Hello,

We rent out robots by the week, mostly to machine shops and packing halls, and we need a six-axis collaborative arm of our own, 500 a year. Renters set it up themselves, knock it and wheel it on to the next job, so nothing along the arm may snag. Our workshop must be able to swap one joint with hand tools.

It carries 20 kg at a reach of 1400 mm, measured from the shoulder axis to the last wrist axis. The load's centre lies within 50 mm of the centre of the tool face. Base and shoulder should turn at 100°/s, the elbow at 150°/s and the wrist at 200°/s. The elbow must fold 140° either way to pick close to the base, the shoulder must swing level on both sides, and base and wrist joints need 270° either way. Positions should repeat to 0.1 mm.

It works beside people. It must stop on contact and hold its load when the power fails, and a trapped person must be freed with the drive power off. A status light has to be visible all round the tool, with two push buttons beside it.

The arm stands on our pedestals or hangs from a gantry. Both have a 300 mm square plate with four M12 threads on a 156 mm square and two 8 mm dowels, 67 mm to one side of the centre and 94 mm either way from the middle line. It may weigh 75 kg. Tools fit ISO 9409-1-50-4-M6 and plug into two six-pole M8 sockets, 24 V and 0.5 A each. Our cabinet supplies 48 V, at most 40 A, through a Han 6B plug; typical draw should be 600 W. Protection is IP54.

This is a middle-priced machine: it must earn its rent, but repairs cost us more than a good part does. You turn and mill light alloy and assemble by hand. You don't make gears or motors, and any tooling has to pay at our volume.

Regards,
Fleet purchasing

**Design reasoning**

**What the shoulder has to hold**

The shoulder (J2) sets the scale. With the arm level and the wrist turned to its longest, the load's centre is 648 + 610 + √(145² + 121²) + 50 = 1497 mm from J2. That makes 20 × 9.81 × 1.497 = 294 N m. I estimate the arm's own weight at another 280 N m, so J2 must hold about 574 N m. The same sum gives about 260 N m at the elbow (J3), 55 at J4, 35 at J5 and 10 at J6. J1 stands upright and only accelerates the arm, but its bearing takes a tilting moment of about 600 N m at rest and 810 N m when J2 stops hard. I have no limit for that yet, so the reducer's maker must confirm it.

**An arm that folds past itself**

If both links lay in one plane, the coupling rims beside the elbow (Ø150 and Ø127, about 100 to 110 mm from its axis) would meet at about 108° of fold. The brief asks for 140°. So the forearm runs beside the upper arm, 184 mm away, and a cast elbow bend carries it there. Between the Ø120 and Ø88 tubes 80 mm stay free.

For the wrist I compare three crossing axes with three offset joints. Crossing axes would shorten the load's lever by 68 mm, or 13 N m at J2, but they need shafts and bevel gears nested in the forearm. Offset joints let J4, J5 and J6 be one and the same unit, 145 mm apart.

**Three joint sizes**

A planetary gearbox with 3 arcminutes of play would let the wrist move 1.2 mm at 1400 mm. I use bought strain wave reducers, each with its own crossed roller bearing, and frameless motors.

| Joint | Needs | Motor through reducer | Reducer, average | Rated | Peak |
|---|---|---|---|---|---|
| J1, J2 | 574 N m at J2 | 608 | 586 | 586 | 802 |
| J3 | 260 N m | 292 | 281 | 281 | 433 |
| J4 to J6 | 55 N m at J4 | 67 | 87 | 67 | 137 |

Two sizes would be simpler. But the large reducer, motor and brake weigh 9.5 kg against the medium set's 5.2 kg. At the elbow that adds 28 N m to J2, which then needs 602 N m and has 586. Three sizes it is.

The motors run at 2420, 3030 and 3040 rpm. Through 121, 101 and 81 turns of the rotor to one of the output, that gives 120, 180 and 225°/s.

**One joint, from output to cap**

Each joint stacks output flange (at J6 the tool body), reducer, motor, brake, encoder plate and drive board round a hollow shaft. The stator is bonded into a turned 6061 carrier, which is clamped under the reducer's flange. The rotor sits on a steel hub screwed to the reducer's input. Four pillars of the carrier bear the encoder plate.

A motor encoder alone doesn't see the reducer wind up, so a second, absolute ring of 19 bits reads the output. One count at the shoulder moves the wrist 2π / 2¹⁹ × 1403 = 0.017 mm. The arm needs no homing. The difference between the two encoders, with the motor current, also senses contact.

In J1 to J3 the bridge transistors lie under the board. Their tops press through a soft pad on an aluminium bar, which leads their heat to the pillars and the housing.

**Holding a load, and freeing a person**

Spring-applied brakes close when power fails. At J2, 10 N m × 121 = 1210 N m, twice the need; J3 has 555 N m and the wrist 121.

To free someone, a key on the pendant opens one brake at a time from a standby battery, which the cabinet must have. Before that, each board shorts its motor's phases, so the motor itself slows the fall. I estimate that the fully stretched arm sinks at 4.5°/s from J2, or 110 mm/s at the wrist. Someone underneath would be pressed harder, so the brake closes again at once if the joint turns the wrong way, and helpers must lift with more than 574 / 1.403 = 409 N at the wrist, since the reducer and the shorted motor resist them too.

**Tubes, castings and the couplings between them**

The links are extruded 6063 tubes with ribs inside for end screws. At J2's peak of 802 N m the upper tube sees about 23 MPa at its turned ends. Using the forearm's section for both would save a die, but its second moment of area, ribs left out, is 1.0 against 3.0 × 10⁶ mm⁴, so the upper arm would bend three times as far.

Housings and elbow bend are A356, cast with cores in permanent dies and then machined; the base is a machined A356 casting too. At 500 to 1500 of each a year, pressure dies wouldn't pay, and milling from solid would turn most of each block into chips. Caps are moulded in PC-ABS. They bear no load, and a knocked one is changed by four screws.

An ordinary bolted flange would have its M6 heads outside the Ø180 barrel and grow past Ø200, with edges to snag. Instead a turned spigot slides into a skirt, and radial countersunk screws draw it onto its seat. Twisted with 802 N m, each of the large coupling's 16 M6 screws takes 802 / 0.082 / 16 = 611 N; bent with it, the worst takes up to twice that. Their grip is still to be worked out. A dowel clocks the joint, and a silicone band covers the screws.

The base is 250 mm across, with its connector in a recess. In a hard stop of 810 N m the two M12 bolts on the lifting side together pull 810 / 0.156 = 5.2 kN.

**Keeping splash and dust out**

A lip seal closes every turning seam, an O-ring every coupling and a foam gasket every cap. Because the arm may hang, a cover bedded on sealant also closes the base from below.

**Power and signals through the middle**

A power and a bus cable run inside from base to tool, in sections with plugs at each board. They twist inside the hollow shafts, between smooth acetal sleeves. Cores of 4 mm² serve J1 to J3. Behind a slow 15 A fuse, 1.5 mm² cores serve the wrist, whose sleeves are only Ø12 inside. A tie at each end of a section takes the pull.

**The tool end**

J6's output carries a black tool body with two buttons and two M8 sockets. On the body's round the sockets would stand 8 mm proud and could snag. So they stand on two flats, milled 9 mm deep, and end level with the body. The flats are open at both ends for thumb and finger, and 35° apart, which leaves 21 mm between two plugs of Ø10. Inside, the sockets reach to 31 mm from the axis, and their leads turn up to plugs at 23 mm, clear of the harness. A turquoise polycarbonate ring, trapped between two O-rings and standing 1 mm proud, shows the status all round. The tool flange has the ISO face. The 24 V supply gives 1.5 A in all, and each socket has its own resettable fuse.

**Building and mending it**

Each joint is built on the bench: rotor onto reducer, reducer into carrier, then brake and encoder plate. This drive goes into the housing from the output side; flange and hollow shaft follow, and the board goes in from the cap side. The arm then grows from the base outward, with the harness threaded at every step. To swap a joint, the workshop opens the caps, unplugs the cables, peels off two bands and undoes two rings of screws. J6 has only one of each, and its tool head is opened instead.

**Check against the brief**

- Payload: to be tested. J2 has 586 N m for about 574, and the weight in that sum is an estimate, to be worked out first.
- Reach: met, 1403 mm for 1400.
- Speed: met for each joint alone, with top speeds of 120, 180 and 225°/s for 100, 150 and 200. Lifting the full load at 100°/s takes about 1.65 kW with the losses of J2's motor, inside the cabinet's 1.92 kW. At 120°/s, or with the elbow lifting at full speed as well, it would not fit, so the controller must plan for it.
- Travel: met for each joint alone. The elbow folds to 160° with the wrist straight, the shoulder swings level both ways, and the others turn 360° either way for 270°. With the wrist folded right back the tool can meet the forearm, so the controller must bar those poses.
- Repeatability, IP54 and 600 W typical draw: to be tested.
- Freeing a person: open. Lifting the stretched arm takes over 409 N, so an aid for the helpers must be worked out, then tested.
- Contact stop: missed at full speed. Swinging down at full stretch, J2 has 802 − 574 = 228 N m left to stop at least 20 × 1.497² = 45 kg m², so from 100°/s the wrist runs on by at least 0.42 m. A safety scanner must slow the arm before anyone is in reach, to a speed still to be tested.
- Holding without power: met by the brakes at rest, with 1210 N m for 574 at J2. For a moving arm it is open until the cabinet stores energy.
- Mass: met, 66 kg of 75.
- Pedestal, gantry, tool face and tool sockets: met, with bolts on 156 mm, dowels at 67 and ±94 mm, four M6 on Ø50, and 2 × 0.5 A out of 1.5 A.
- Connector: the Han 6B housing is there. The buyer must say whether the cabinet's plug takes its two modules and can also carry bus, stop lines and two 24 V rails.
- Buttons: met. Light: to be tested, since screws stand between the six windows that light the ring.
- Snagging: met. Along the links no cable runs outside, and the caps' rims stand 2 mm proud. At the tool the M8 sockets end level with the body, and the round buttons stand 3 mm proud. Only the plugs of a renter's tool stand out further.
- Joint swap with hand tools: met.
- Price: not costed. Quotes are needed before release, also to show that the tooling pays.

These weak spots stay open. At full stretch J2 and J3 run above their reducers' long-life torque (382 and 178 N m), so a renter who always works there will wear them sooner: life falls with the cube of torque, to (382 / 574)³ = 29% at J2 and 32% at J3. Larger reducers don't fit these housings, which must grow if the buyer's working hours, still to be asked, demand it. There are no hard stops; the controller limits travel by the encoders' turn counters, which must be made fail-safe, or stops added. The wrist's fuse allows all three motors full power only for seconds, which the controller must enforce. The brakes of J2 and J3 can hold 1210 and 555 N m, so if one closes on the loaded arm at full speed, it could push its reducer past the peak of 802 or 433 N m; weaker brakes must be worked out, and those stops then tested. Whether the power fails or someone presses the stop button, the motors must stop the arm before the brakes close. For that the cabinet must store enough energy, still to be worked out, and delay its cut-off of the 48 V, the safe-torque-off lines and the brake supply alike, since with dead motors and open brakes the arm would fall.

The model below has no scanner, delayed cut-off, stored energy, lifting aid or weaker brakes yet. All five hold up its release.

design.py (build123d, millimetres) builds the pieces and their assembly, and ends with product, the parts list, where each made piece names the folder of its shop programs. Its other words: bodies: what moves as one, the first standing still; joins: how the copies of a body hold; joints: a tree, each at 0 in the pose drawn; couples: gears, screws, belts and cables; cables: drawn only; order: each copy with the way it comes from, and how far; show: about six seconds of the product at work; stands: false if it is held, hung or bolted down; mounted: what a wall, door or bench holds; yearly: how many are made in a year; spec: the ratings, loads, sizes and flows of such a product; drives: what moves each axis; tools: tool points with their payload. Part 1 of 3:

FILE: design.py
"""Six-axis collaborative arm, 20 kg at 1400 mm, standing upright."""

import functools
import math
from collections import namedtuple
from types import SimpleNamespace as Sizes

from build123d import *


# ---------------------------------------------------------------- axes
SHOULDER_Z = 234  # J2 above the mounting face
UPPER_ARM = 648  # J2 to J3
FOREARM = 610  # J3 to J4

# ---------------------------------------------------------------- sizes that all joints share
SLANT = 20  # of the cap's seam
RISE = math.tan(math.radians(SLANT))
GAP = 1  # between two links
FIT, SLIP = 0.04, 0.16  # off a pilot's diameter, in a turned bore and in a casting
SPIGOT_PLAY = 0.06  # off a coupling's spigot: so little that its screws close the skirt on it
DRAW = 0.1  # a spigot's threads lie this much further from the seat than the countersinks, so that the screws draw it home
O_CORD, O_CORNER = 1.5, 2.1  # an O-ring behind each spigot's chamfer seals the coupling inside its screws and its pin
SEAM_SEAL_H, TRACK_H, TRACK_WALL = 3, 3.5, 2  # a lip seal in each housing's mouth runs on a collar of the output
TIGHT = 0.012  # on the diameter of a bearing ring that turns with the rotor: k5 and N6
LEAD_IN = 0.5
PILOT = 3  # length of a centring recess
NOSE, RING_PLAY, RING_FLOAT = 3, 0.5, 0.4  # seat of the slide ring, its play to the next link, and on the diameter
BAND_STRETCH, BAND_PRESS = 0.4, 0.2  # a seam band is drawn at its free size: under its seat by this share of its wall, and longer than its groove
PORT_STEP = 0.2  # a port's radius under its barrel's
CROTCH_SINK, CROTCH_SPREAD = 0.5, 0.55
SEAT = 5  # width of the face on which a spigot stops
GEAR_SCREWS = 12  # in a reducer's flange
HOLD_ANGLES, HOLD_L = (90, 270), 8  # two M3 keep reducer and carrier together until the drive is in its housing
Pin = namedtuple("Pin", "name d length depth")  # dowels clock every bolted joint from the base to the tool flange; depth is that of the press
PIN, SMALL_PIN = Pin("Clocking pin", 4, 10, 6.5), Pin("Small dowel", 3, 6, 3.5)
DIAMONDS = Pin("Diamond pin", 4, 10, 6), Pin("Small diamond pin", 3, 6, 3.5), Pin("Long diamond pin", 4, 14, 9)  # where a close pilot centres the piece, the pin's head is relieved along the radius
DIAMOND, SMALL_DIAMOND, LONG_DIAMOND = DIAMONDS
DIAMOND_LAND, DIAMOND_ANGLE = 0.8, 30  # width of the head's two lands, and the lean of its flanks
DIAMOND_TIGHT, TAIL_PLAY = 0.02, 0.1  # its shank over the reamed seat; the long one's tail passes the carrier, and slides into a hole of the housing that is so much wider
MARK_D, MARK_BACK = 4, 7  # zero marks beside the seams
CAP_WALL, BEAD, BEAD_H = 2.6, 2, 7.5
CAP_LIP, CAP_PLAY = 1.8, 0.3  # the cap's lip reaches so far down over the barrel, and takes a knock once the play is gone
GASKET_T, GASKET_SET, GASKET_W, GASKET_IN = 3, 2, 4.2, 0.45  # free and squeezed; it lies in a rabbet of the cap
COLUMN_ANGLES = (35, 145, 215, 325)  # four pillars of the stator carrier bear the encoder plate, and on it the posts of board and cap
PLATE_PIN_ANGLES, PILLAR_GAP = (27.5, 152.5), 2  # the plate's dowels, and the room between pillars and brake
PLATE_SLOT = SMALL_PIN.d + 1, SMALL_PIN.d + FIT / 2  # the second dowel lies in a slot that points at the first, and only keeps the plate from turning
BOARD_POST, CAP_POST, STUD = 15, 6, 6
BOSS_D, BOSS_BORE, BOSS_HOLE, BOSS_FLOOR, DRAFT = 10, 6.4, 3.6, 2.5, 1
PLATE_T, BOARD_T = 3, 1.6
CARRIER_WALL, HUB_WEB, WINDING_GAP = 11, 10, 1
WAVE_W, WAVE_T, WAVE_H, WAVE_FREE = 2.6, 0.6, 2, 3.8
BRAKE_FLAT, BRAKE_HUB = 1.5, 11.5  # depth of the rotor hub's two flats, and the length on which they drive the brake
BRAKE_CLEAR, BRAKE_FLOAT = 0.5, 1.5  # from the disc's hub to the carrier, and to the end of the flats, so that the springs can slide the disc onto the friction plate
READER, READER_SCREWS, READER_PEG, READ_GAP = (14, 26, 5), 16, (2, 2), 0.5
CODE_T, CODE_HUB, CODE_WALL, SET_SCREW_L = 2, 5, 4.5, 4
CODE_FLAT, CODE_ANGLE = 0.5, 90  # a code ring stops on a shoulder, and its set screw bears on a flat; the output's looks out over the low side wall
SHAFT_HEAD, SHAFT_FLOAT = 3, 0.5  # the hollow shaft slides in its bearing, so that the reducer alone sets its place
SLEEVE_WALL, SLEEVE_L, SLEEVE_LIP, SLEEVE_BELL = 1.5, 19, 4, 3  # a sleeve's bell mouth lines the board's hole, and keeps the cables off its edge
FINGERS, BARB, BARB_L, BARB_GROOVE, SLIT_W, SLIT_L = 8, 0.3, 3.5, 3, 2, 15  # the fingers of a sleeve snap into the shaft
BRAKE_ANGLE, LEAD_ANGLES = 60, {"brake": 125, "motor encoder": 65, "output encoder": 295}
LEAD_SLEEVE = 0.75  # wall of the sleeve in which a motor's lead passes the carrier
TIE_W, TIE_T, TIE_HEAD, TIE_HOLE, TIE_AT = 2.5, 1, (5, 3.6, 4.7), 2.8, 3  # a tie holds each end of a harness section, just behind its plug
FET, FET_PITCH = (8, 8, 0.85), 8.8  # the six transistors of a heavy bridge lie in a row under the board, and are cooled through their tops
HEAT_PAD, HEAT_PAD_SET = (8, 52, 1.5), 1.15  # covers all six; free and squeezed
HEAT_BAR_H = BOARD_POST - FET[2] - HEAT_PAD_SET  # the bar leads their heat to the two pillars under its wings, and so to the housing
HEAT_CLEAR, HEAT_POST_HOLE, HEAT_SCREW_IN = 1.5, 9, 4  # its room to the code ring and round a standoff; its screws from the bridge's row and from the pillars
HEAT_NOTCH, HEAT_NOTCH_R = 42, 8.5  # for the motor's socket and the screws of its plug
EAR, EAR_L, EAR_SCREW = 4, 8, 4.5  # the motor's plug is screwed under the encoder plate, and the board is set down on it
BUS_CABLE, CORE, LEAD, BEND = 3.5, 3.5, 2, 3.4  # diameters of the bus cable, a core of 4 mm2 and a thin lead, and bend radius in diameters
BUS_ASIDE = 9  # the bus cable leaves a board for the side port so far beside the middle

# ---------------------------------------------------------------- couplings: a spigot in a skirt, radial screws, a band over them
Coupling = namedtuple("Coupling", "name r length band spigot screw count")
LARGE_PORT = Coupling("Large", 90, 20, 2, 82, (6, 16), 16)
MEDIUM_PORT = Coupling("Medium", 75, 19, 2, 68, (5, 14), 16)
BEND_PORT = Coupling("Elbow", 63.5, 15, 2, 56.5, (4, 12), 18)
SMALL_PORT = Coupling("Small", 58, 14, 1.5, 52.5, (4, 12), 12)
COUPLINGS = LARGE_PORT, MEDIUM_PORT, BEND_PORT, SMALL_PORT

# ---------------------------------------------------------------- plugs: width, height, socket length, plug's length outside it; pins: count, pitch, hole and pad
Plug = namedtuple("Plug", "name bought w h socket grip poles pitch hole pad rows legs", defaults=(1, None))
Legs = namedtuple("Legs", "span ahead hole ear body")  # two retention legs ahead of the contacts; width of their ears, and length of the socket's body
ROW_PITCH, PIN_PLAY, PIN_OUT = 2, 0.25, 0.8  # between two rows of holes; a pin's play in its hole, and how far it stands out of the board
POWER = Plug("Large power", "8 pitch, 2 poles, 50 A, 100 A peak, latching", 17, 9, 16, 8, 2, 8, 3.6, 6)
XT30 = Plug("Small power", "XT30PW-M on the board, XT30U-F on the cable, 2 poles, 15 A, 30 A peak", 10.2, 5.2, 15.4, 6, 2, 5, 1.9, 3.5, legs=Legs(11, 10, 1, 2, 9))
PHASES = Plug("Large motor", "7 pitch, 3 poles, 50 A, 100 A peak, blind-mating", 22, 8, 13, 9, 3, 7, 4, 6)
SMALL_PHASES = Plug("Small motor", "4.3 pitch, 3 poles, 15 A, 30 A peak, blind-mating", 13, 6, 13, 9, 3, 4.3, 1.8, 3.4)
BUS = Plug("Bus", "1.25 pitch, 2 rows of 4 poles, 100 V 2 A, latching", 8.2, 5.2, 4.4, 2.6, 8, 1.25, 0.55, 0.95, rows=2)  # its plug passes a wrist's sleeves beside the power cable
SENSOR = Plug("Sensor", "1.25 pitch, 6 poles, latching", 10.8, 4.2, 4.2, 2.2, 6, 1.25, 0, 0.6)
PAIR = Plug("Two-pole", "2 pitch, 2 poles, 2 A, latching", 6, 4.4, 4.4, 2.2, 2, 2, 0.8, 1.4)


def joint_sizes(**given):
    """A joint's frame has z along its axis toward the cap, and x along its side port. This adds the stations of the stack."""
    j = Sizes(**given)
    j.r = j.port.r
    j.reach = j.port_seat + j.port.length + GAP  # to the nose of the next joint
    j.z_flange = -j.front - GAP - j.port.length
    j.z_output = -j.front - GAP - PILOT
    j.z_gear = j.z_output + j.gear.output_z
    j.z_seat = j.z_gear + j.carrier_flange
    j.z_stack = j.z_gear + j.gear.depth + 2 + j.motor.winding
    j.z_rotor_end = j.z_stack + j.motor.stack + 2
    j.z_input = j.z_rotor_end - HUB_WEB
    j.z_bearing = j.z_stack + j.motor.stack + j.motor.winding + WINDING_GAP
    j.z_brake = j.z_bearing + CARRIER_WALL
    j.z_plate = j.z_brake + j.pillar_h
    j.z_motor_code = j.z_plate - READER[2] - READ_GAP
    j.z_output_code = j.z_plate + PLATE_T + READER[2] + READ_GAP
    j.z_shaft_end = j.z_output_code + CODE_T + CODE_HUB
    j.z_board = j.z_plate + PLATE_T + BOARD_POST
    j.z_boss = j.z_board + BOARD_T + CAP_POST
    j.mouth = j.gear.od / 2 + 0.2
    j.code_r = j.rotor_bearing[0] / 2 + 10
    j.plate_r = j.carrier_d / 2 - 0.5
    j.board_r = j.column_r + 6
    j.lead_rim = max(j.board_r, j.carrier_d / 2) + 4  # where the thin leads rise past plate and board
    j.motor.emf = round(j.motor.rated / j.motor.amps * j.motor.rpm * math.pi / 30 * math.sqrt(2 / 3))  # peak volts between two leads at full speed
    j.rated = min(j.gear.average, int(j.motor.rated * j.gear.ratio * j.gear.efficiency))
    j.peak = min(j.gear.peak, int(j.motor.peak * j.gear.ratio * j.gear.efficiency))
    return j


# Cap rows: far x, z and near x, z of each oval. Crown: x, z and tilt of its base, its radius and height.
# Amps are rms, and milliohms those of one phase. Bridge: x of its row of transistors. Pillars: x and y of their inner faces. Code bores: motor's and output's. Everything from "gear" on lies under the covers
LARGE = joint_sizes(
    name="Large", port=LARGE_PORT, front=96, port_seat=101, nose_r=87, wall=6, seam=63.5, blend=8, marks=((1,), (-1,)),
    cap=((-89.7, 34, 89.7, 99.3), (-88.4, 55, 88.6, 101.6), (-85.5, 72, 87, 103.6), (-79, 83, 85, 105.6), (-68, 93, 82, 108), (-54, 102, 75, 116)), crown=(5.5, 98, 6, 380, 8.5),
    gear=Sizes(size=40, ratio=120, nominal=382, average=586, peak=802, efficiency=0.65, od=168, flange=14, pcd=156, body=132, depth=40, output_z=31, output_d=112,
               output_pcd=100, output_count=16, m=6, screw=30, output_screw=20, shaft=52, bore=40, input_d=64, input_pcd=54, input_m=4, grams=(3450, 1250, 1640, 120, 90)),
    motor=Sizes(od=130, stack=33, winding=6.5, gap_d=98, bore=84, slots=24, poles=28, rated=7.8, peak=11, amps=42, milliohms=20, rpm=2420, lead=8, lead_r=57, plug=PHASES, grams=(945, 555, 535)),
    brake=Sizes(torque=10, od=102, length=20, pcd=90, screw=(4, 25), watts=20, grams=(820, 110)),
    rotor_bearing=(40, 52, 7), shaft_bearing=(30, 42, 7), shaft_bore=24, carrier_d=140, carrier_flange=6, gear_ring=14, flange_web=10,
    preload=45, pillars=(43, 22), pillar_h=33, code_bores=(38, 28), seal=(160, 170), column_r=62, power=POWER, cable_x=79.5, bridge_x=-38, heat_bar=Sizes(name="Heat bar", length=92))
MEDIUM = joint_sizes(
    name="Medium", port=MEDIUM_PORT, front=85, port_seat=86, nose_r=72, wall=5.5, seam=55, blend=8, marks=((-1,), ()),
    cap=((-74.7, 31, 74.7, 85.3), (-73.5, 50, 73.9, 87.5), (-69.5, 65, 72.8, 89.5), (-63, 75, 71, 91.5), (-53, 83, 68, 94), (-41, 91, 61, 102)), crown=(6.5, 86, 5.5, 280, 7.5),
    gear=Sizes(size=32, ratio=100, nominal=178, average=281, peak=433, efficiency=0.65, od=138, flange=11, pcd=127, body=108, depth=32.5, output_z=25, output_d=92,
               output_pcd=81, output_count=16, m=5, screw=25, output_screw=16, shaft=44, bore=34, input_d=55, input_pcd=46, input_m=4, grams=(1850, 650, 915, 70, 45)),
    motor=Sizes(od=105, stack=26, winding=6, gap_d=79, bore=67, slots=18, poles=20, rated=4.5, peak=7.5, amps=30, milliohms=33, rpm=3030, lead=7, lead_r=46.5, plug=PHASES, grams=(510, 320, 290)),
    brake=Sizes(torque=5.5, od=84, length=16, pcd=73, screw=(4, 20), watts=15, grams=(430, 70)),
    rotor_bearing=(35, 47, 7), shaft_bearing=(25, 37, 7), shaft_bore=20, carrier_d=115, carrier_flange=5, gear_ring=12, flange_web=9,
    preload=60, pillars=(34.5, 19.5), pillar_h=28, code_bores=(33, 24), seal=(130, 140), column_r=50, power=POWER, cable_x=65.5, bridge_x=-33, heat_bar=Sizes(name="Elbow heat bar", length=74))
SMALL = joint_sizes(
    name="Small", port=SMALL_PORT, front=66, port_seat=64, nose_r=55.8, wall=4.5, seam=45.5, blend=7, marks=((-1, 1), (-1, 1)),
    cap=((-57.7, 27.5, 57.7, 69.6), (-57.1, 50, 56.9, 73), (-55.5, 68, 55.5, 76.5), (-51.5, 79, 53, 80), (-43, 88, 48.5, 85), (-31, 95, 39, 95)), crown=(2.5, 83, -2.5, 150, 8.5),
    gear=Sizes(size=25, ratio=80, nominal=63, average=87, peak=137, efficiency=0.7, od=107, flange=9, pcd=98, body=82, depth=27.5, output_z=21, output_d=72,
               output_pcd=57, output_count=12, m=4, screw=20, output_screw=12, shaft=36, bore=28, input_d=47, input_pcd=40, input_m=3, grams=(820, 330, 490, 38, 20)),
    motor=Sizes(od=80, stack=14, winding=5, gap_d=62, bore=53, slots=18, poles=20, rated=1.2, peak=2.5, amps=9, milliohms=180, rpm=3040, lead=4, lead_r=35.5, plug=SMALL_PHASES, grams=(150, 120, 95)),
    brake=Sizes(torque=1.5, od=65, length=16, pcd=56, screw=(3, 20), watts=7, grams=(230, 40)),
    rotor_bearing=(30, 42, 7), shaft_bearing=(20, 32, 7), shaft_bore=15, carrier_d=88, carrier_flange=4, gear_ring=10, flange_web=6,
    preload=85, pillars=(27, 15), pillar_h=30, code_bores=(28, 19), seal=(100, 108), column_r=39, power=XT30, cable_x=50.5, bridge_x=-24, heat_bar=None)

# ---------------------------------------------------------------- base
BASE_R, BASE_RIM, BASE_WALL, BASE_DRAFT, BASE_FILLET = 125, 24, 8, 2, 3
BASE_TOP = SHOULDER_Z + LARGE.z_flange
POCKET, POCKET_R = 64.5, 10  # the bolt pockets' walls from the axis, at their floor
BOLT, BOLT_HOLE, BOLT_FACE = 78, 13.5, 26  # four M12 on a square, with ISO 7089 washers
DOWEL_D, DOWEL_AT = 8, (67, 94)  # in the mounting face
BAY_X, BAY_W, BAY_H = 74, 96, 99  # recess for the connector
INLET_Z, INLET_HOLE, INLET_CORNER, INLET_SCREWS = 36, (48, 35), 4, (70, 32)  # Han 6B bulkhead cut-out and its four M4
INLET_PAD, INLET_PAD_R = (84, 47), 10  # milled flat for the connector's gasket
INLET_FLANGE, INLET_BODY, INLET_MOUTH = (80, 43, 4), (58, 43, 29), (52, 36, 10)  # the connector lies wholly in the recess
INLET_FRAME, INLET_BACK, INLET_LEVER = (44, 33), 12, (2, 6, 12, 8)  # the lever's thickness, its rise over the body, and its start and width along it
MODULE_X, POWER_PITCH, SIGNAL_PITCH = 7.5, 14, 4.5  # the frame holds a power and a signal module, side by side
TONGUE_W, TONGUE_L, TONGUE_TIE = 30, 34, 29  # on the frame's lower edge; the ties hold the cables so far behind the contacts
COVER_LAP, COVER_PLAY, COVER_RECESS = 4, 0.5, 6.5  # a cover closes the base below; it lies on a ledge, with its screws' heads clear of the mounting face
COVER_EAR, COVER_SCREW_AT, COVER_TAP = 5, 82, 7  # radius of its ears and corners, its screws' place along the feet, and their threads' depth

# ---------------------------------------------------------------- elbow bend, tubes and collars
ELBOW_X, ELBOW_Z = 79, 81  # its two seats, from the crossing of its axes
ELBOW_OUTSIDE, ELBOW_INSIDE, ELBOW_WALL = 120, 4, 6
Tube = namedtuple("Tube", "name r wall ribs screw_r length")
Collar = namedtuple("Collar", "name port tube flare web")
COLLAR_RIM, COLLAR_LIP, RIB_R, PIN_RIB_R = 3, 1.5, 5, 3.5
COLLAR_WEB, SHOULDER_WEB = 12, 32  # under the tube's screws; the shoulder's collar carries the whole arm, and its web fills the flare
TUBE_M, TUBE_SCREW_IN = 5, 13  # the screws reach so far into ribs inside the tube
FLARES = 30, 15, 10, 14


def collar_length(port, flare):
    return port.length + RING_PLAY + COLLAR_RIM + flare


UPPER_TUBE = Tube("Upper", 60, 5, 12, 53.5, UPPER_ARM - LARGE.port_seat - MEDIUM.port_seat - collar_length(LARGE_PORT, FLARES[0]) - collar_length(MEDIUM_PORT, FLARES[1]) + 2 * PILOT)
FORE_TUBE = Tube("Forearm", 44, 4.5, 8, 37.5, FOREARM - ELBOW_Z - SMALL.port_seat - collar_length(BEND_PORT, FLARES[2]) - collar_length(SMALL_PORT, FLARES[3]) + 2 * PILOT)
SHOULDER_COLLAR = Collar("Shoulder", LARGE_PORT, UPPER_TUBE, FLARES[0], SHOULDER_WEB)
ELBOW_COLLAR = Collar("Elbow", MEDIUM_PORT, UPPER_TUBE, FLARES[1], COLLAR_WEB)
FOREARM_COLLAR = Collar("Forearm", BEND_PORT, FORE_TUBE, FLARES[2], COLLAR_WEB)
WRIST_COLLAR = Collar("Wrist", SMALL_PORT, FORE_TUBE, FLARES[3], COLLAR_WEB)

# ---------------------------------------------------------------- tool head, measured outward from J5
TOOL_BACK = SMALL.front + GAP
TOOL_FLOOR = TOOL_BACK + PILOT + SMALL.flange_web
TOOL_LIGHT, TOOL_PLATE, TOOL_BOSS, TOOL_FACE = 100, 107, 114, 121
TOOL_ROOM_R, LIGHT_R, WINDOW_W, TOOL_SCREW_R, TOOL_SCREW_ANGLE = 42, 51.5, 20, 46.5, 15
ISO_RIM, ISO_RECESS, ISO_RECESS_DEPTH, ISO_PCD, ISO_PIN = 63, 31.5, 6, 50, 6  # ISO 9409-1-50-4-M6
LIGHT_PROUD = 1  # the light ring stands out of the head
FITTING_Z, FITTING_SPOT, BUTTON_SPOT = 88, 1, 20  # buttons and connectors along the axis; depth and diameter of the flats round the buttons
BUTTON_ANGLES, BUTTON_M, BUTTON_HEAD, BUTTON_L = (180, 225), 12, (16, 4), 18
M8_ANGLES, M8_M, M8_HEAD, M8_L, M8_OUT, M8_FLAT = (0, 35), 8, (11.5, 3.5), 18, 9, (74, 96)  # each stands on a flat milled so deep across the body that it ends level with it; the flat's two edges along the axis
TOOL_LEDGE, TOOL_LEDGE_R = TOOL_FLOOR + 5, 32.5  # carries the board's posts
TOOL_POST, TOOL_POST_R, TOOL_POST_ANGLES, TOOL_BOARD_R = 20, 35.5, (75, 135, 255, 315), 39.5
TOOL_PLUG_R, M8_PLUG_R, TOOL_RING_PLAY = 29, 23, 0.2
TOOL_PIN_ANGLES = 85, 245  # two diamond pins let the flange go on one way only, and back the grip of its screws against J6's torque
LOOP_R, LOOP_Z, LOOP_TURN, LOOP_ASIDE, LOOP_ANGLES = 14, 92, 240, 3.3, {"power": 245, "bus": 65}  # slack of the harness under the tool board
O_BORE, O_GROOVE, LIGHT_PLAY = 108, (2, 1.15), 0.05  # an O-ring on each face of the light ring
O_RING_R = (O_BORE + O_CORD) / 2

# ---------------------------------------------------------------- standard sizes
PITCH = {3: 0.5, 4: 0.7, 5: 0.8, 6: 1, 8: 1, 12: 1}  # M8 and M12 are the fine threads of sockets and buttons
CLEAR = {3: 3.4, 4: 4.5, 5: 5.5, 6: 6.6}
HEAD = {3: 5.5, 4: 7, 5: 8.5, 6: 10}  # ISO 4762
HEX = {3: 2.5, 4: 3, 5: 4, 6: 5}
SUNK_HEAD, SUNK_BELOW = 2.24, 0.4  # ISO 10642: head over thread, and how far it lies under a round face
POST_AF = 5.5

UP, DOWN = (Align.CENTER, Align.CENTER, Align.MIN), (Align.CENTER, Align.CENTER, Align.MAX)
FLIP = Rot(180, 0, 0)
Bow = namedtuple("Bow", "r z radius")  # a profile's point that is reached by an arc
Holes = namedtuple("Holes", "places d depth tap tap_depth sink ream through", defaults=(0, 0, 0, False, False))


# ================================================================ helpers
def frame(origin, x, z):
    return Location(Plane(origin, x_dir=x, z_dir=z))


def polar(r, angle, z=0):
    return Vector(r * math.cos(math.radians(angle)), r * math.sin(math.radians(angle)), z)


def evenly(count, start=0):
    return [start + 360 * k / count for k in range(count)]


def beside_pin(count):
    """An even ring that leaves the place at 0 degrees to a dowel."""
    return evenly(count, 180 / count)


def on_face(r, angles, z, way=1):
    """Places on a bolt circle; each looks out of the face, up or down."""
    return [frame(polar(r, a, z), polar(1, a), (0, 0, way)) for a in angles]


def on_rim(r, angles, z):
    return [frame(polar(r, a, z), (0, 0, 1), polar(1, a)) for a in angles]


def clearance(places, m, length, sink=0):
    return Holes(places, CLEAR[m], length, sink=sink, through=True)


def tapped(places, m, depth, through=False):
    """A blind thread has three pitches of drilled hole under it."""
    return Holes(places, m - PITCH[m], depth if through else depth + 3 * PITCH[m], m, depth, through=through)


def pin_seat(places, pin=PIN):
    return Holes(places, pin.d, pin.depth, ream=True)


def pin_hole(places, pin=PIN, wall=0):
    """Takes the end of a dowel that stands out of its seat; through, if its wall is given."""
    return Holes(places, pin.d, wall or pin.length - pin.depth + 1, ream=True, through=bool(wall))


def cut_holes(patterns):
    for h in patterns:
        with Locations(*[place * Pos(0, 0, 0.5) for place in h.places]):
            if h.tap:
                Cylinder(h.tap / 2, h.tap_depth + 0.5 + 0.8 * h.through, align=DOWN, mode=Mode.SUBTRACT)
            if not (h.tap and h.through):
                Cylinder(h.d / 2, h.depth + 0.5 + 0.8 * h.through, align=DOWN, mode=Mode.SUBTRACT)
            if h.sink:
                Cone(h.d / 2 - 0.2, h.sink / 2 + 0.5, (h.sink - h.d) / 2 + 0.7, align=DOWN, mode=Mode.SUBTRACT)


def corners(profile):
    """A profile's points (r, z), with a third number turned into a chamfer of that size."""
    points = []
    for k, p in enumerate(profile):
        if isinstance(p, Bow) or len(p) == 2:
            points.append(p)
            continue
        for other in (profile[k - 1], profile[(k + 1) % len(profile)]):
            share = p[2] / math.dist(p[:2], other[:2])
            points.append((p[0] + (other[0] - p[0]) * share, p[1] + (other[1] - p[1]) * share))
    return points


def section(profile):
    """The half section of a round piece, to be revolved about z."""
    points = corners(profile)
    with BuildSketch(Plane.XZ) as sketch:
        with BuildLine():
            for a, b in zip(points, points[1:] + points[:1]):
                if isinstance(b, Bow):
                    RadiusArc(a[:2], b[:2], b.radius)
                else:
                    Line(a[:2], b[:2])
        make_face()
    return sketch.sketch


def ring_profile(inner, outer, z0, z1):
    return [(inner, z0), (outer, z0), (outer, z1), (inner, z1)]


def oval(x0, z0, x1, z1, half=None):
    """A section square to the xz plane, from one point in it to another; round in plan unless its half width is given."""
    along = Vector(x1 - x0, 0, z1 - z0)
    plane = Plane(((x0 + x1) / 2, 0, (z0 + z1) / 2), x_dir=along, z_dir=along.cross(Vector(0, 1, 0)))
    turns = [math.pi * (1 + k / 16) for k in range(32)]
    points = [plane.from_local_coords((along.length / 2 * math.cos(t), (half or (x1 - x0) / 2) * math.sin(t))) for t in turns]
    return Wire([Edge.make_spline(points, periodic=True, parameters=list(range(33)))])


# ================================================================ couplings (origin on the seat, z out of the skirt, x toward the pin)
def skirt_profile(c):
    return [(c.spigot, 0), (c.spigot, -1), (c.r - c.band, -1), (c.r - c.band, c.length, LEAD_IN), (c.spigot, c.length, LEAD_IN)]


def skirt_holes(c, place):
    return clearance([place * p for p in on_rim(c.r - c.band, beside_pin(c.count), c.length / 2)], c.screw[0], c.r - c.band - c.spigot, SUNK_HEAD * c.screw[0] + 2 * SUNK_BELOW)


def pin_z(c):
    return c.length - PIN.d - 1


def skirt(c):
    """The sleeve that takes a spigot, with the slot for its pin."""
    with BuildPart() as sleeve:
        revolve(section(skirt_profile(c)), Axis.Z)
        with Locations((c.spigot, 0, pin_z(c) - PIN.d / 2 - LEAD_IN)):
            Box(4 * SEAT, PIN.d + 0.1, c.length, align=UP, mode=Mode.SUBTRACT)
        cut_holes([skirt_holes(c, Location())])
    return sleeve.part


def spigot_holes(c, z, wall=None):
    """Threads and pin hole round a spigot whose end lies at z; through, if its wall is given."""
    m, length = c.screw
    depth = wall or math.ceil(length + SUNK_BELOW - (c.r - c.band - c.spigot) + 1.5 * PITCH[m])
    return [tapped(on_rim(c.spigot, beside_pin(c.count), z + c.length / 2 + DRAW), m, depth, bool(wall)), pin_seat(on_rim(c.spigot, [0], z + pin_z(c)))]


def spigot_ring_bore(c):
    return 2 * (c.spigot - O_CORD)


def band_r(c):
    return c.r - BAND_STRETCH * c.band


def band_length(c):
    return c.length + RING_PLAY + BAND_PRESS


def make_seam_band(c):
    with BuildPart() as band:
        revolve(section(ring_profile(band_r(c) - c.band, band_r(c), 0, band_length(c))), Axis.Z)
    return band.part


def slide_ring_profile(j):
    inner, outer, z0, z1 = j.nose_r + RING_FLOAT / 2, j.r - PORT_STEP, -j.front - GAP + RING_PLAY, -j.front + NOSE
    return [(inner, z0), (outer, z0), (outer, z1, 0.3), (inner, z1, LEAD_IN)]


def make_slide_ring(j):
    with BuildPart() as ring:
        revolve(section(slide_ring_profile(j)), Axis.Z)
    return ring.part


# ================================================================ base
BASE_PORT = frame((0, 0, BASE_TOP), (-1, 0, 0), (0, 0, 1))
INLET_PLACE = frame((-BAY_X, 0, INLET_Z), (0, 1, 0), (-1, 0, 0))
CORNERS = (1, 1), (-1, 1), (-1, -1), (1, -1)
BASE_LEAN = math.tan(math.radians(BASE_DRAFT))
BAY_WALL = BASE_WALL + 3  # the most that draft makes of the wall behind the connector


def drafted(x0, x1, y0, y1, z0, z1, radius, grow):
    """A block with round corners whose sides move out by grow from z0 to z1."""
    with BuildPart() as block:
        for z, more in ((z0, 0), (z1, grow)):
            with BuildSketch(Plane.XY.offset(z)):
                with Locations(((x0 + x1) / 2, (y0 + y1) / 2)):
                    RectangleRounded(abs(x1 - x0) + 2 * more, abs(y1 - y0) + 2 * more, radius + more)
        loft(ruled=True)
    return block.part


def base_room(below=0):
    far, high, inner = 2 * BASE_R, BASE_TOP + 2 * BASE_RIM, LARGE_PORT.spigot - SEAT
    knee, wall, grow = BASE_RIM - 3, POCKET - BASE_WALL + 1, BASE_LEAN * (high + BASE_RIM / 2)
    with BuildPart() as room:
        revolve(section([(0, -below), (BASE_R - BASE_WALL + BASE_LEAN * (knee + below), -below), (BASE_R - BASE_WALL, knee), (inner + 3, BASE_TOP - 2 * SEAT), (inner, BASE_TOP - SEAT), (inner - BASE_LEAN * (high - BASE_TOP + SEAT), high), (0, high)]), Axis.Z)
        for sx, sy in CORNERS:
            add(drafted(sx * wall, sx * far, sy * wall, sy * far, -BASE_RIM / 2, high + 1, POCKET_R + BASE_WALL, grow), mode=Mode.SUBTRACT)
        add(drafted(-far, -BAY_X + BASE_WALL, -BASE_R, BASE_R, -BASE_RIM / 2, high + 1, SEAT, grow), mode=Mode.SUBTRACT)
        fillet(room.edges().filter_by(lambda e: e.geom_type != GeomType.LINE and e.bounding_box().size.Z > SEAT), BASE_FILLET)
    return room.part


def base_outside(above=0, below=0):
    """The cone with its four bolt pockets; above and below are stock for the foundry."""
    stock = [(LARGE.r - 0.3, BASE_TOP), (LARGE.r - 1, BASE_TOP + above)] if above else []
    with BuildPart() as cone:
        revolve(section([(0, -below), (BASE_R + BASE_LEAN * below, -below), (BASE_R - BASE_LEAN * BASE_RIM, BASE_RIM), (LARGE.r, BASE_TOP), *stock, (0, BASE_TOP + above)]), Axis.Z)
        for sx, sy in CORNERS:
            add(drafted(sx * POCKET, sx * 2 * BASE_R, sy * POCKET, sy * 2 * BASE_R, BASE_RIM, BASE_TOP - 1, POCKET_R, BASE_LEAN * (BASE_TOP - BASE_RIM) / 2), mode=Mode.SUBTRACT)
    return cone.part


def base_bay():
    return drafted(-2 * BASE_R, -BAY_X - BASE_LEAN * (BAY_H - INLET_Z) - 2, -BAY_W / 2 + 3, BAY_W / 2 - 3, BAY_H, -BASE_RIM / 2, SEAT, BASE_LEAN * (BAY_H + BASE_RIM / 2))


def inlet_screws(z):
    return [Pos(sx * INLET_SCREWS[0] / 2, sy * INLET_SCREWS[1] / 2, z) for sx, sy in CORNERS]


def cover_screws(z):
    """In the flanks of the four feet; each looks down."""
    flank = POCKET - BASE_WALL + COVER_LAP
    return [Pos(sx * flank, sy * COVER_SCREW_AT, z) * FLIP for sx, sy in CORNERS] + [Pos(COVER_SCREW_AT, sy * flank, z) * FLIP for sy in (1, -1)]


def cover_outline(play=0):
    """Laps over the rim, the feet and the wall behind the connector, and has an ear at each screw."""
    lap = COVER_LAP + play
    rim, flank, bay = BASE_R - BASE_WALL + lap, POCKET - BASE_WALL + lap, BASE_WALL - BAY_X - lap
    with BuildSketch() as outline:
        Circle(rim)
        with Locations((bay, 0)):
            Rectangle(BASE_R, 2 * BASE_R, align=(Align.MAX, Align.CENTER), mode=Mode.SUBTRACT)
        with GridLocations(2 * flank + BASE_R, 2 * flank + BASE_R, 2, 2):
            RectangleRounded(BASE_R, BASE_R, POCKET_R + BASE_WALL - lap, mode=Mode.SUBTRACT)
        fillet(outline.vertices().filter_by(lambda v: v.X < bay + 1 or abs(v.Y) > 1 and math.hypot(v.X, v.Y) > rim - 1), COVER_EAR + play)
        with Locations(*[place.position for place in cover_screws(0)]):
            Circle(COVER_EAR + play)
    return outline.sketch


def base_holes():
    bolts = [frame((sx * BOLT, sy * BOLT, 0), (1, 0, 0), (0, 0, -1)) for sx, sy in CORNERS]
    dowels = [frame((DOWEL_AT[0], sy * DOWEL_AT[1], 0), (1, 0, 0), (0, 0, -1)) for sy in (1, -1)]
    return dict(foot=[Holes(bolts, BOLT_HOLE, BASE_RIM, through=True), Holes(dowels, DOWEL_D, 10, ream=True)],
                bay=[tapped([INLET_PLACE * p for p in inlet_screws(0)], 4, BAY_WALL, True)], cover=[tapped(cover_screws(COVER_RECESS), 3, COVER_TAP)])


def make_base():
    with BuildPart() as base:
        add(base_outside())
        add(base_bay(), mode=Mode.SUBTRACT)
        add(base_room(1), mode=Mode.SUBTRACT)
        add(BASE_PORT * skirt(LARGE_PORT))
        with Locations(*[(sx * BOLT, sy * BOLT, BASE_RIM - 1) for sx, sy in CORNERS]):
            Cylinder(BOLT_FACE / 2, 2, align=UP, mode=Mode.SUBTRACT)
        with BuildSketch(Plane(INLET_PLACE)):
            RectangleRounded(*INLET_PAD, INLET_PAD_R)
        extrude(amount=SEAT, mode=Mode.SUBTRACT)
        with BuildSketch(Plane(INLET_PLACE)):
            RectangleRounded(*INLET_HOLE, INLET_CORNER)
        extrude(amount=-BAY_WALL, mode=Mode.SUBTRACT)
        extrude(cover_outline(COVER_PLAY), amount=COVER_RECESS, mode=Mode.SUBTRACT)
        cut_holes([h for patterns in base_holes().values() for h in patterns])
    return base.part


def make_base_cover():
    with BuildPart() as cover:
        extrude(cover_outline(), amount=PLATE_T)
        cut_holes([clearance(cover_screws(0), 3, PLATE_T)])
    return cover.part


# ================================================================ joint housing and cap
def seam_plane(j, up=0):
    return Plane((0, 0, j.seam + up), x_dir=(1, 0, RISE), z_dir=(-RISE, 0, 1))


def port_place(j):
    return frame((j.port_seat, 0, 0), (0, 0, 1), (1, 0, 0))


def crotch(j, side):
    """The blend between barrel and port: tight in the corner, and wide toward the flanks."""
    r, wires = j.r - CROTCH_SINK, []
    for k in range(-8, 9):
        y, w = r * math.sin(k * math.pi / 16), r * math.cos(k * math.pi / 16)
        radius = j.blend + (r - w) * CROTCH_SPREAD
        bulge = w + radius * (1 - math.sqrt(0.5))
        a, mid, b, inside = (Vector(x, y, side * z) for x, z in ((w + radius, w), (bulge, bulge), (w, w + radius), (w - 3, w - 3)))
        wires.append(Wire([Edge.make_three_point_arc(a, mid, b), Edge.make_line(b, inside), Edge.make_line(inside, a)]))
    return Solid.make_loft(wires)


@functools.cache
def housing_tee(name):
    """Barrel, port and their blends, longer than needed at all three ends."""
    j = SIZES[name]
    with BuildPart() as tee:
        with BuildSketch(Plane.XY.offset(-j.front - j.r / 2)):
            Circle(j.r)
        extrude(amount=j.front + j.seam + 1.5 * j.r)
        with BuildSketch(Plane.YZ):
            Circle(j.r - PORT_STEP)
        extrude(amount=j.reach + j.r / 2)
        add(crotch(j, 1))
        add(crotch(j, -1))
    return tee.part


def housing_room(j, stock=0, past=0):
    """The room for the drive, and the window to the side port."""
    inner, back, top = j.r - j.wall, j.z_seat + j.gear_ring, j.seam + j.r * RISE + 2 + past
    mouth, bore, seal = j.mouth - stock, j.carrier_d / 2 - stock, j.seal[1] / 2
    front = [(mouth, -j.front - past), (mouth, j.z_seat - 2 * stock), Bow(mouth - stock, j.z_seat - stock, -stock)] if stock else [(j.nose_r, -j.front - 1), (j.nose_r, -j.front), (seal, -j.front, LEAD_IN), (seal, SEAM_SEAL_H - j.front), (mouth, SEAM_SEAL_H - j.front), (mouth, j.z_seat)]
    with BuildPart() as window:
        with BuildSketch(Plane.YZ):
            Circle(j.port.spigot - SEAT)
        extrude(amount=j.reach + past)
        Cylinder(j.r - 1, 2 * j.r, rotation=(0, 0, 180), mode=Mode.SUBTRACT)
        fillet(window.edges().filter_by(GeomType.BSPLINE), 2)
        with BuildSketch(Plane.YZ):
            Circle(j.port.spigot - SEAT)
            with Locations((0, back + 2)):
                Rectangle(2 * j.r, 2 * j.r, align=(Align.CENTER, Align.MAX), mode=Mode.SUBTRACT)
        extrude(amount=j.reach + past)
    with BuildPart() as room:
        revolve(section([(0, front[0][1]), *front, (bore, j.z_seat - stock, LEAD_IN), (bore, back), (inner - 2, back), Bow(inner, back + 2, -2), (inner, top), (0, top)]), Axis.Z)
        add(window.part)
    return room.part


def gear_circle(j, z, way, angles=beside_pin(GEAR_SCREWS)):
    """Places on the bolt circle that reducer, carrier and housing share."""
    return on_face(j.gear.pcd / 2, angles, z, way)


def housing_holes(j):
    return [tapped(gear_circle(j, j.z_seat, -1), j.gear.m, j.gear_ring, True), pin_hole(gear_circle(j, j.z_seat, -1, [0]), LONG_DIAMOND._replace(d=LONG_DIAMOND.d + TAIL_PLAY))]


def zero_marks(j):
    return [frame((0, s * j.r, MARK_BACK - j.front), (1, 0, 0), (0, s, 0)) for s in j.marks[0]] + [frame((j.port_seat - MARK_BACK + NOSE, s * (j.r - PORT_STEP), 0), (1, 0, 0), (0, s, 0)) for s in j.marks[1]]


def dimples(marks):
    with BuildPart() as cones:
        with Locations(*[mark * Pos(0, 0, 0.5) for mark in marks]):
            Cone(0, MARK_D / 2 + 0.5 / math.tan(math.radians(30)), MARK_D / 2 * math.tan(math.radians(30)) + 0.5, align=DOWN)
    return cones.part


def make_housing(j):
    with BuildPart() as housing:
        add(housing_tee(j.name))
        split(bisect_by=seam_plane(j), keep=Keep.BOTTOM)
        split(bisect_by=Plane.XY.offset(NOSE - j.front), keep=Keep.TOP)
        split(bisect_by=Plane.YZ.offset(j.port_seat), keep=Keep.BOTTOM)
        revolve(section([(0, -j.front), (j.nose_r, -j.front, LEAD_IN), (j.nose_r, NOSE - j.front), (0, NOSE - j.front)]), Axis.Z)
        add(port_place(j) * skirt(j.port))
        add(housing_room(j), mode=Mode.SUBTRACT)
        cut_holes(housing_holes(j))
        add(dimples(zero_marks(j)), mode=Mode.SUBTRACT)
    return housing.part


def slanted(j, r, up):
    return oval(-r, j.seam + up - r * RISE, r, j.seam + up + r * RISE)


def over_seam(gap):
    """A gap square to the seam, measured along the joint's axis."""
    return gap / math.cos(math.radians(SLANT))


def crown(j, less=0):
    x, z, tilt, radius, height = j.crown
    centre = Vector(x, 0, z) + Vector(-math.sin(math.radians(tilt)), 0, math.cos(math.radians(tilt))) * (height - radius)
    return Solid.make_sphere(radius - less, Plane(centre, x_dir=(0, 0, -1), z_dir=(0, 1, 0)))


def cap_room(j):
    """A second, smaller loft: the inside of the cap, reaching past its rim, with the rabbet for the gasket."""
    rows = []
    for k, row in enumerate(j.cap):
        before, after, ends = j.cap[max(k - 1, 0)], j.cap[min(k + 1, len(j.cap) - 1)], []
        for i, way in ((0, 1), (2, -1)):
            lean = (after[i] - before[i]) / (after[i + 1] - before[i + 1])
            ends += [row[i] + way * CAP_WALL * min(math.hypot(1, lean), 1.8), row[i + 1]]
        rows.append(oval(*ends))
    with BuildPart() as room:
        add(Solid.make_loft([slanted(j, j.r - CAP_WALL, -CAP_LIP - 2), *rows[1:]], ruled=True))
        add(crown(j, CAP_WALL), mode=Mode.INTERSECT)
        add(Solid.make_loft([slanted(j, j.r + CAP_PLAY + 0.15, -CAP_LIP - 1), slanted(j, j.r + CAP_PLAY, over_seam(GASKET_SET))], ruled=True))
    return room.part


def cap_outside(j):
    rim = -over_seam(CAP_LIP)
    with BuildPart() as shell:
        add(Solid.make_loft([oval(*row) for row in j.cap]))
        add(crown(j), mode=Mode.INTERSECT)
        add(Solid.make_loft([slanted(j, j.r + out, rim + share * BEAD_H) for out, share in ((BEAD, 0), (BEAD - 0.1, 0.55), (0.9, 0.8), (-1.4, 1.05))], ruled=True))
    return shell.part


def cap_bosses(j):
    """Bosses, and the wells for the screws in them."""
    high = max(row[3] for row in j.cap) - j.z_boss
    grow, places = high * math.tan(math.radians(DRAFT)), on_face(j.column_r, COLUMN_ANGLES, j.z_boss)
    with BuildPart() as bosses:
        with Locations(*places):
            Cone(BOSS_D / 2, BOSS_D / 2 + grow, high, align=UP)
        add(crown(j, CAP_WALL / 3), mode=Mode.INTERSECT)
    with BuildPart() as wells:
        with Locations(*[p * Pos(0, 0, BOSS_FLOOR) for p in places]):
            Cone(BOSS_BORE / 2, BOSS_BORE / 2 + grow, high, align=UP)
            Cylinder(BOSS_HOLE / 2, BOSS_FLOOR, align=DOWN)
    return bosses.part, wells.part


def make_cap(j):
    bosses, wells = cap_bosses(j)
    with BuildPart() as cap:
        add(cap_outside(j))
        add(cap_room(j), mode=Mode.SUBTRACT)
        add(bosses)
        add(wells, mode=Mode.SUBTRACT)
    return cap.part


def gasket_ovals(j):
    return [(over_seam(r), r) for r in (j.r - GASKET_IN, j.r - GASKET_IN - GASKET_W)]


def make_gasket(j):
    outer, inner = gasket_ovals(j)
    with BuildPart() as gasket:
        with BuildSketch():
            Ellipse(*outer)
            Ellipse(*inner, mode=Mode.SUBTRACT)
        extrude(amount=GASKET_T)
    return gasket.part


# ================================================================ made pieces of a drive
def shaft_collar(j):
    return j.shaft_bearing[0] + 2


def shaft_screw_r(j):
    return shaft_collar(j) / 2 + 5


def output_holes(j, z, way):
    """Screws and dowel to the reducer's output, and threads and dowel for the hollow shaft, in a web whose outer face lies at z."""
    g = j.gear
    return [clearance(on_face(g.output_pcd / 2, evenly(g.output_count), z, way), g.m, j.flange_web), pin_hole(on_face(g.output_pcd / 2, [-way * 180 / g.output_count], z, way), wall=j.flange_web),
            tapped(on_face(shaft_screw_r(j), beside_pin(4), z, way), 3, j.flange_web, True), pin_seat(on_face(shaft_screw_r(j), [0], z, way), SMALL_DIAMOND)]


def flange_profile(j):
    back, floor, recess, r = -j.front - GAP, j.z_output - j.flange_web, j.port.spigot - 3 * j.port.screw[0] - 3, j.port.spigot - SPIGOT_PLAY / 2
    track, tip = j.seal[0] / 2, TRACK_H - j.front
    return [(shaft_collar(j) / 2, floor, LEAD_IN), (recess, floor), (recess, j.z_flange, LEAD_IN), (r, j.z_flange, O_CORNER), (r, back, LEAD_IN), (track, back), (track, tip, 1), (track - TRACK_WALL, tip), (track - TRACK_WALL, back),
            (j.gear.output_d / 2, back, LEAD_IN), (j.gear.output_d / 2, j.z_output), (shaft_collar(j) / 2, j.z_output, LEAD_IN)]


def make_output_flange(j):
    with BuildPart() as flange:
        revolve(section(flange_profile(j)), Axis.Z)
        cut_holes(output_holes(j, j.z_output - j.flange_web, -1) + spigot_holes(j.port, j.z_flange))
    return flange.part


def shaft_profile(j):
    floor, head, bore = j.z_output - j.flange_web, shaft_screw_r(j) + 4, j.shaft_bore / 2
    pilot, journal, seat = (shaft_collar(j) - FIT) / 2, (j.shaft_bearing[0] - FIT / 2) / 2, (j.code_bores[1] - FIT / 2) / 2
    return [(bore, floor - SHAFT_HEAD, 1), (head, floor - SHAFT_HEAD, 0.3), (head, floor, 0.3), (pilot, floor), (pilot, j.z_input - SHAFT_FLOAT, 0.3), (journal, j.z_input - SHAFT_FLOAT),
            (journal, j.z_output_code), (seat, j.z_output_code), (seat, j.z_shaft_end, 0.3), (bore, j.z_shaft_end, 0.3)]


def shaft_holes(j):
    z = j.z_output - j.flange_web - SHAFT_HEAD
    return [clearance(on_face(shaft_screw_r(j), beside_pin(4), z, -1), 3, SHAFT_HEAD), pin_hole(on_face(shaft_screw_r(j), [0], z, -1), SMALL_DIAMOND, SHAFT_HEAD)]


def shaft_flat(j):
    """The middle of the flat for the output ring's set screw, looking out of it."""
    return on_rim(j.code_bores[1] / 2 - CODE_FLAT, [CODE_ANGLE], j.z_shaft_end - CODE_HUB / 2)[0]


def sleeve_places(j):
    """Both ends of the hollow shaft, each looking out of it."""
    return [Pos(0, 0, j.z_shaft_end), Pos(0, 0, j.z_output - j.flange_web - SHAFT_HEAD) * FLIP]


def barb_groove(j):
    """Radius of the groove for a sleeve's barb, and its two walls under the shaft's end."""
    return j.shaft_bore / 2 + BARB + 0.1, BARB_L - SLEEVE_L, BARB_L - SLEEVE_L - BARB_GROOVE


def make_hollow_shaft(j):
    with BuildPart() as shaft:
        revolve(section(shaft_profile(j)), Axis.Z)
        cut_holes(shaft_holes(j))
        r, near, _ = barb_groove(j)
        with Locations(*[end * Pos(0, 0, near) for end in sleeve_places(j)]):
            Cylinder(r, BARB_GROOVE, align=DOWN, mode=Mode.SUBTRACT)
        with Locations(shaft_flat(j)):
            Box(CODE_HUB, j.shaft_bore, 2 * CODE_FLAT, align=UP, mode=Mode.SUBTRACT)
    return shaft.part


def sleeve_outside(j):
    """From the tip to the lip. The barb has a ramp on each side, so that the sleeve goes in and comes out by hand."""
    r, barb, lip = j.shaft_bore / 2 - 0.15, j.shaft_bore / 2 + BARB, j.shaft_bearing[0] / 2
    return [(r - 0.3, -SLEEVE_L), (barb, BARB_L - 1.5 - SLEEVE_L), (barb, BARB_L - 1 - SLEEVE_L), (r, BARB_L + 0.2 - SLEEVE_L), (r, 0), (lip, 0), (lip, SLEEVE_LIP, 0.3)]


def sleeve_inside(j):
    """From the bell mouth over the waist to the tip."""
    waist = j.shaft_bore / 2 - SLEEVE_WALL
    return [(waist + SLEEVE_BELL, SLEEVE_LIP), Bow(waist, SLEEVE_LIP - SLEEVE_BELL, -SLEEVE_BELL), (waist + 0.2, -SLEEVE_L)]


def sleeve_slits(j):
    with BuildPart() as slits:
        for angle in evenly(FINGERS, 180 / FINGERS)[:FINGERS // 2]:
            with BuildSketch(Plane.XY.offset(SLIT_L - SLEEVE_L)):
                Rectangle(2 * j.shaft_bore, SLIT_W, rotation=angle)
            extrude(amount=-SLIT_L, taper=-DRAFT)
    return slits.part


def make_cable_sleeve(j):
    with BuildPart() as sleeve:
        revolve(section(sleeve_outside(j) + sleeve_inside(j)), Axis.Z)
        add(sleeve_slits(j), mode=Mode.SUBTRACT)
    return sleeve.part


def carrier_profile(j):
    """The rotor bearing's outer ring slides in its seat, under the wave spring. The pillars are turned as a whole rim."""
    _, od, width = j.rotor_bearing
    r, stator, stack_end, spring = (j.carrier_d - SLIP) / 2, j.motor.od / 2 + 0.025, j.z_stack + j.motor.stack, j.z_bearing + width + WAVE_H
    step, seat, rim = j.z_gear + j.gear.depth + 1, (od + FIT) / 2, j.brake.od / 2 + PILLAR_GAP
    return [(j.gear.body / 2, j.z_gear, LEAD_IN), (j.gear.od / 2, j.z_gear, LEAD_IN), (j.gear.od / 2, j.z_seat, LEAD_IN), (r, j.z_seat), (r, j.z_seat + j.gear_ring), (r - 0.5, j.z_seat + j.gear_ring + 2),
            (r - 0.5, j.z_plate, LEAD_IN), (rim, j.z_plate, LEAD_IN), (rim, j.z_brake), (od / 2 - 3, j.z_brake, 0.3), (od / 2 - 3, spring), (seat, spring), (seat, j.z_bearing, LEAD_IN),
            (j.motor.od / 2 - 1.5, j.z_bearing), (j.motor.od / 2 - 1.5, stack_end), (stator, stack_end), (stator, step + 2), (j.gear.body / 2, step)]


def carrier_holes(j):
    lead = Holes([Pos(-j.motor.lead_r, 0, j.z_brake)], j.motor.lead + 2 * LEAD_SLEEVE, CARRIER_WALL, through=True)
    flange = lambda *angles: gear_circle(j, j.z_gear, -1, *angles)
    return dict(flange=[clearance(flange(), j.gear.m, j.carrier_flange), pin_hole(flange([0]), LONG_DIAMOND, j.carrier_flange), tapped(flange(HOLD_ANGLES), 3, j.carrier_flange, True)],
                brake=[tapped(brake_screws(j, j.z_brake), j.brake.screw[0], CARRIER_WALL, True)],
                back=[tapped(on_face(j.column_r, COLUMN_ANGLES, j.z_plate), 3, STUD), pin_seat(on_face(j.column_r, PLATE_PIN_ANGLES, j.z_plate), SMALL_PIN), lead])


def make_stator_carrier(j):
    with BuildPart() as carrier:
        revolve(section(carrier_profile(j)), Axis.Z)
        with BuildSketch(Plane.XY.offset(j.z_brake)):
            Rectangle(2 * j.pillars[0], 2 * j.r)
            Rectangle(2 * j.r, 2 * j.pillars[1])
        extrude(amount=j.pillar_h, mode=Mode.SUBTRACT)
        cut_holes([h for patterns in carrier_holes(j).values() for h in patterns])
    return carrier.part

def hub_flats(j):
    """The two flats that drive the brake and take the motor ring's set screw: their distance from the axis, and the z where they begin."""
    return j.rotor_bearing[0] / 2 - BRAKE_FLAT, j.z_brake + BRAKE_CLEAR - BRAKE_FLOAT


def hub_profile(j):
    front, seat, journal = j.z_stack - 4, (j.motor.bore - FIT) / 2, j.rotor_bearing[0] / 2
    recess, pilot, bore, pocket = max(j.gear.input_d / 2 + 0.5, j.motor.bore / 2 - 4), j.gear.input_d / 2, j.shaft_bearing[0] / 2 + 1, (j.shaft_bearing[1] - TIGHT) / 2
    floor, seat_end, code, shoulder = j.z_input + j.shaft_bearing[2], j.z_bearing + j.rotor_bearing[2], (j.code_bores[0] - FIT / 2) / 2, j.z_motor_code - CODE_T - CODE_HUB
    return [(recess, front, 0.3), (seat + 2, front, 0.3), (seat + 2, front + 2), (seat, front + 2), (seat, j.z_rotor_end, LEAD_IN), (journal + 1.75, j.z_rotor_end), (journal + 1.75, j.z_bearing), (journal + TIGHT / 2, j.z_bearing),
            (journal + TIGHT / 2, seat_end), (journal - FIT / 2, seat_end + 1), (journal - FIT / 2, shoulder, 0.3), (code, shoulder), (code, j.z_motor_code, 0.3), (bore, j.z_motor_code, 0.3), (bore, floor + 0.6),
            (pocket - 3, floor + 0.6), (pocket - 3, floor), (pocket, floor), (pocket, j.z_input, 0.3), (pilot, j.z_input), (pilot, j.z_input - PILOT), (recess, j.z_input - PILOT - 1)]


def hub_holes(j):
    return [clearance(on_face(j.gear.input_pcd / 2, evenly(6, 30), j.z_rotor_end), j.gear.input_m, HUB_WEB)]


def make_rotor_hub(j):
    x, z = hub_flats(j)
    with BuildPart() as hub:
        revolve(section(hub_profile(j)), Axis.Z)
        cut_holes(hub_holes(j))
        with Locations(*on_face(x + BRAKE_FLAT, evenly(2), z)):
            Box(2 * BRAKE_FLAT, 2 * x, j.pillar_h, align=UP, mode=Mode.SUBTRACT)
    return hub.part


def reader_places(j):
    """The motor's reader hangs under the plate and the output's stands on it; the lead leaves outward."""
    return on_face(j.code_r + 2, [LEAD_ANGLES["motor encoder"]], j.z_plate, -1) + on_face(j.code_r + 2, [LEAD_ANGLES["output encoder"]], j.z_plate + PLATE_T)


def reader_screws(place, z):
    return [place * Pos(3, s * READER_SCREWS / 2, z) for s in (1, -1)]


def reader_pegs(place):
    return [place * Pos(-3, s * READER_SCREWS / 2) for s in (1, -1)]


def ear_screws(p, place):
    return [place * Pos(s * (p.w / 2 + EAR_SCREW), 0) for s in (1, -1)]


def motor_plug_screws(j):
    return ear_screws(j.motor.plug, frame((-j.motor.lead_r, 0, j.z_plate + PLATE_T), (0, 1, 0), (0, 0, 1)))


def fet_places(j):
    """Under the board; each leg's low side, then its high side."""
    return [Pos(j.bridge_x, (k - 2.5) * FET_PITCH) for k in range(6)]


def heat_bar_outline(j):
    """A segment of the plate's round, from the code ring outward."""
    with BuildSketch() as outline:
        Circle(j.plate_r)
        with Locations((-j.code_r - HEAT_CLEAR, 0)):
            Rectangle(j.r, j.heat_bar.length, align=(Align.MAX, Align.CENTER), mode=Mode.INTERSECT)
        with Locations((j.motor.plug.h / 2 + 1 - j.motor.lead_r, 0)):
            RectangleRounded(j.r, HEAT_NOTCH, HEAT_NOTCH_R, align=(Align.MAX, Align.CENTER), mode=Mode.SUBTRACT)
    return outline.sketch


def heat_bar_holes(j):
    screws = [Pos(j.bridge_x - HEAT_SCREW_IN, s * (j.pillars[1] - HEAT_SCREW_IN)) * FLIP for s in (1, -1)]
    return [tapped(screws, 3, 6), Holes(on_face(j.column_r, COLUMN_ANGLES[1:3], 0, -1), HEAT_POST_HOLE, HEAT_BAR_H, through=True)]


def make_heat_bar(j):
    with BuildPart() as bar:
        extrude(heat_bar_outline(j), amount=HEAT_BAR_H)
        cut_holes(heat_bar_holes(j))
    return bar.part


def plate_outline(j):
    with BuildSketch() as outline:
        Circle(j.plate_r)
        Circle(shaft_collar(j) / 2 + 1, mode=Mode.SUBTRACT)
        with Locations((j.motor.plug.h / 2 + 0.5 - j.motor.lead_r, 0)):
            RectangleRounded(j.r, j.motor.plug.w + 1, 1, align=(Align.MAX, Align.CENTER), mode=Mode.SUBTRACT)
        screws = motor_plug_screws(j) + (heat_bar_holes(j)[0].places if j.heat_bar else [])
        with Locations(*[polar(j.column_r, a) for a in COLUMN_ANGLES], *[(p.position.X, p.position.Y) for p in screws]):
            Circle(CLEAR[3] / 2, mode=Mode.SUBTRACT)
    return outline.sketch


def plate_holes(j):
    on_top = lambda places: [Pos(p.position.X, p.position.Y, PLATE_T) for p in places]
    screws, pegs = [p for place in reader_places(j) for p in reader_screws(place, 0)], [p for place in reader_places(j) for p in reader_pegs(place)]
    return [tapped(on_top(screws), 3, PLATE_T, True), Holes(on_top(pegs), READER_PEG[0], PLATE_T, ream=True, through=True), pin_hole(on_face(j.column_r, PLATE_PIN_ANGLES[:1], PLATE_T), SMALL_PIN, PLATE_T)]


def plate_slot(j):
    """Its middle, on top of the plate; the line between the dowels runs along x."""
    return Pos(polar(j.column_r, PLATE_PIN_ANGLES[1], PLATE_T))


def make_encoder_plate(j):
    with BuildPart() as plate:
        extrude(plate_outline(j), amount=PLATE_T)
        cut_holes(plate_holes(j))
        with BuildSketch(Plane(plate_slot(j))):
            SlotOverall(*PLATE_SLOT)
        extrude(amount=-PLATE_T, mode=Mode.SUBTRACT)
    return plate.part


def board_hole_r(j):
    return j.shaft_bearing[0] / 2 + 1


def port_plug_x(j):
    """The end of the plugs whose cables go to the side port; they run straight to the tie, and then bend down."""
    return j.cable_x - BEND * POWER_CABLE[j.name] - TIE_W


def board_flat(j):
    return port_plug_x(j) + TIE_AT + TIE_HOLE / 2 + 2


def lies(place):
    return abs(Plane(place).z_dir.Z) < 0.5


def lying(p, end, angle, side=1):
    """A socket on a board, or under it, whose plug ends at a point and lets its cable out at an angle."""
    z = BOARD_T + p.h / 2 if side > 0 else -p.h / 2
    return p, frame(Vector(end) - polar(p.socket + p.grip, angle, -z), polar(side, angle + 90), polar(1, angle))


def pin_row(p):
    """From the back of a socket that lies to its first row of pins."""
    return p.pad / 2 + 0.5


def socket_pins(p, place):
    """Where its pins meet the board, row by row; a socket that lies has them at its back."""
    count = p.poles // p.rows
    spots = [(place * Pos((k - (count - 1) / 2) * p.pitch, 0, (pin_row(p) + row * ROW_PITCH) * lies(place))).position for row in range(p.rows) for k in range(count)]
    return [(at.X, at.Y) for at in spots]


def socket_legs(p, place):
    spots = [(place * Pos(s * p.legs.span / 2, 0, pin_row(p) + p.legs.ahead)).position for s in (1, -1)]
    return [(at.X, at.Y) for at in spots]


def socket_holes(sockets):
    """The board's holes for the ties, and for the pins and legs of the heavy sockets."""
    with BuildSketch() as holes:
        with Locations(*tie_holes(tie_places(sockets))):
            Circle(TIE_HOLE / 2)
        for p, place in sockets.values():
            if p.hole > 1:
                with Locations(*socket_pins(p, place)):
                    Circle(p.hole / 2)
            if p.legs:
                with Locations(*socket_legs(p, place)):
                    Circle(p.legs.hole / 2)
    return holes.sketch


def make_drive_board(j):
    with BuildPart() as board:
        with BuildSketch():
            Circle(j.board_r)
            Circle(board_hole_r(j), mode=Mode.SUBTRACT)
            with Locations((board_flat(j), 0)):
                Rectangle(j.r, 2 * j.r, align=(Align.MIN, Align.CENTER), mode=Mode.SUBTRACT)
            with Locations(*[polar(j.column_r, a) for a in COLUMN_ANGLES]):
                Circle(1.6, mode=Mode.SUBTRACT)
            add(socket_holes(drive_sockets(j)), mode=Mode.SUBTRACT)
        extrude(amount=BOARD_T)
    return board.part
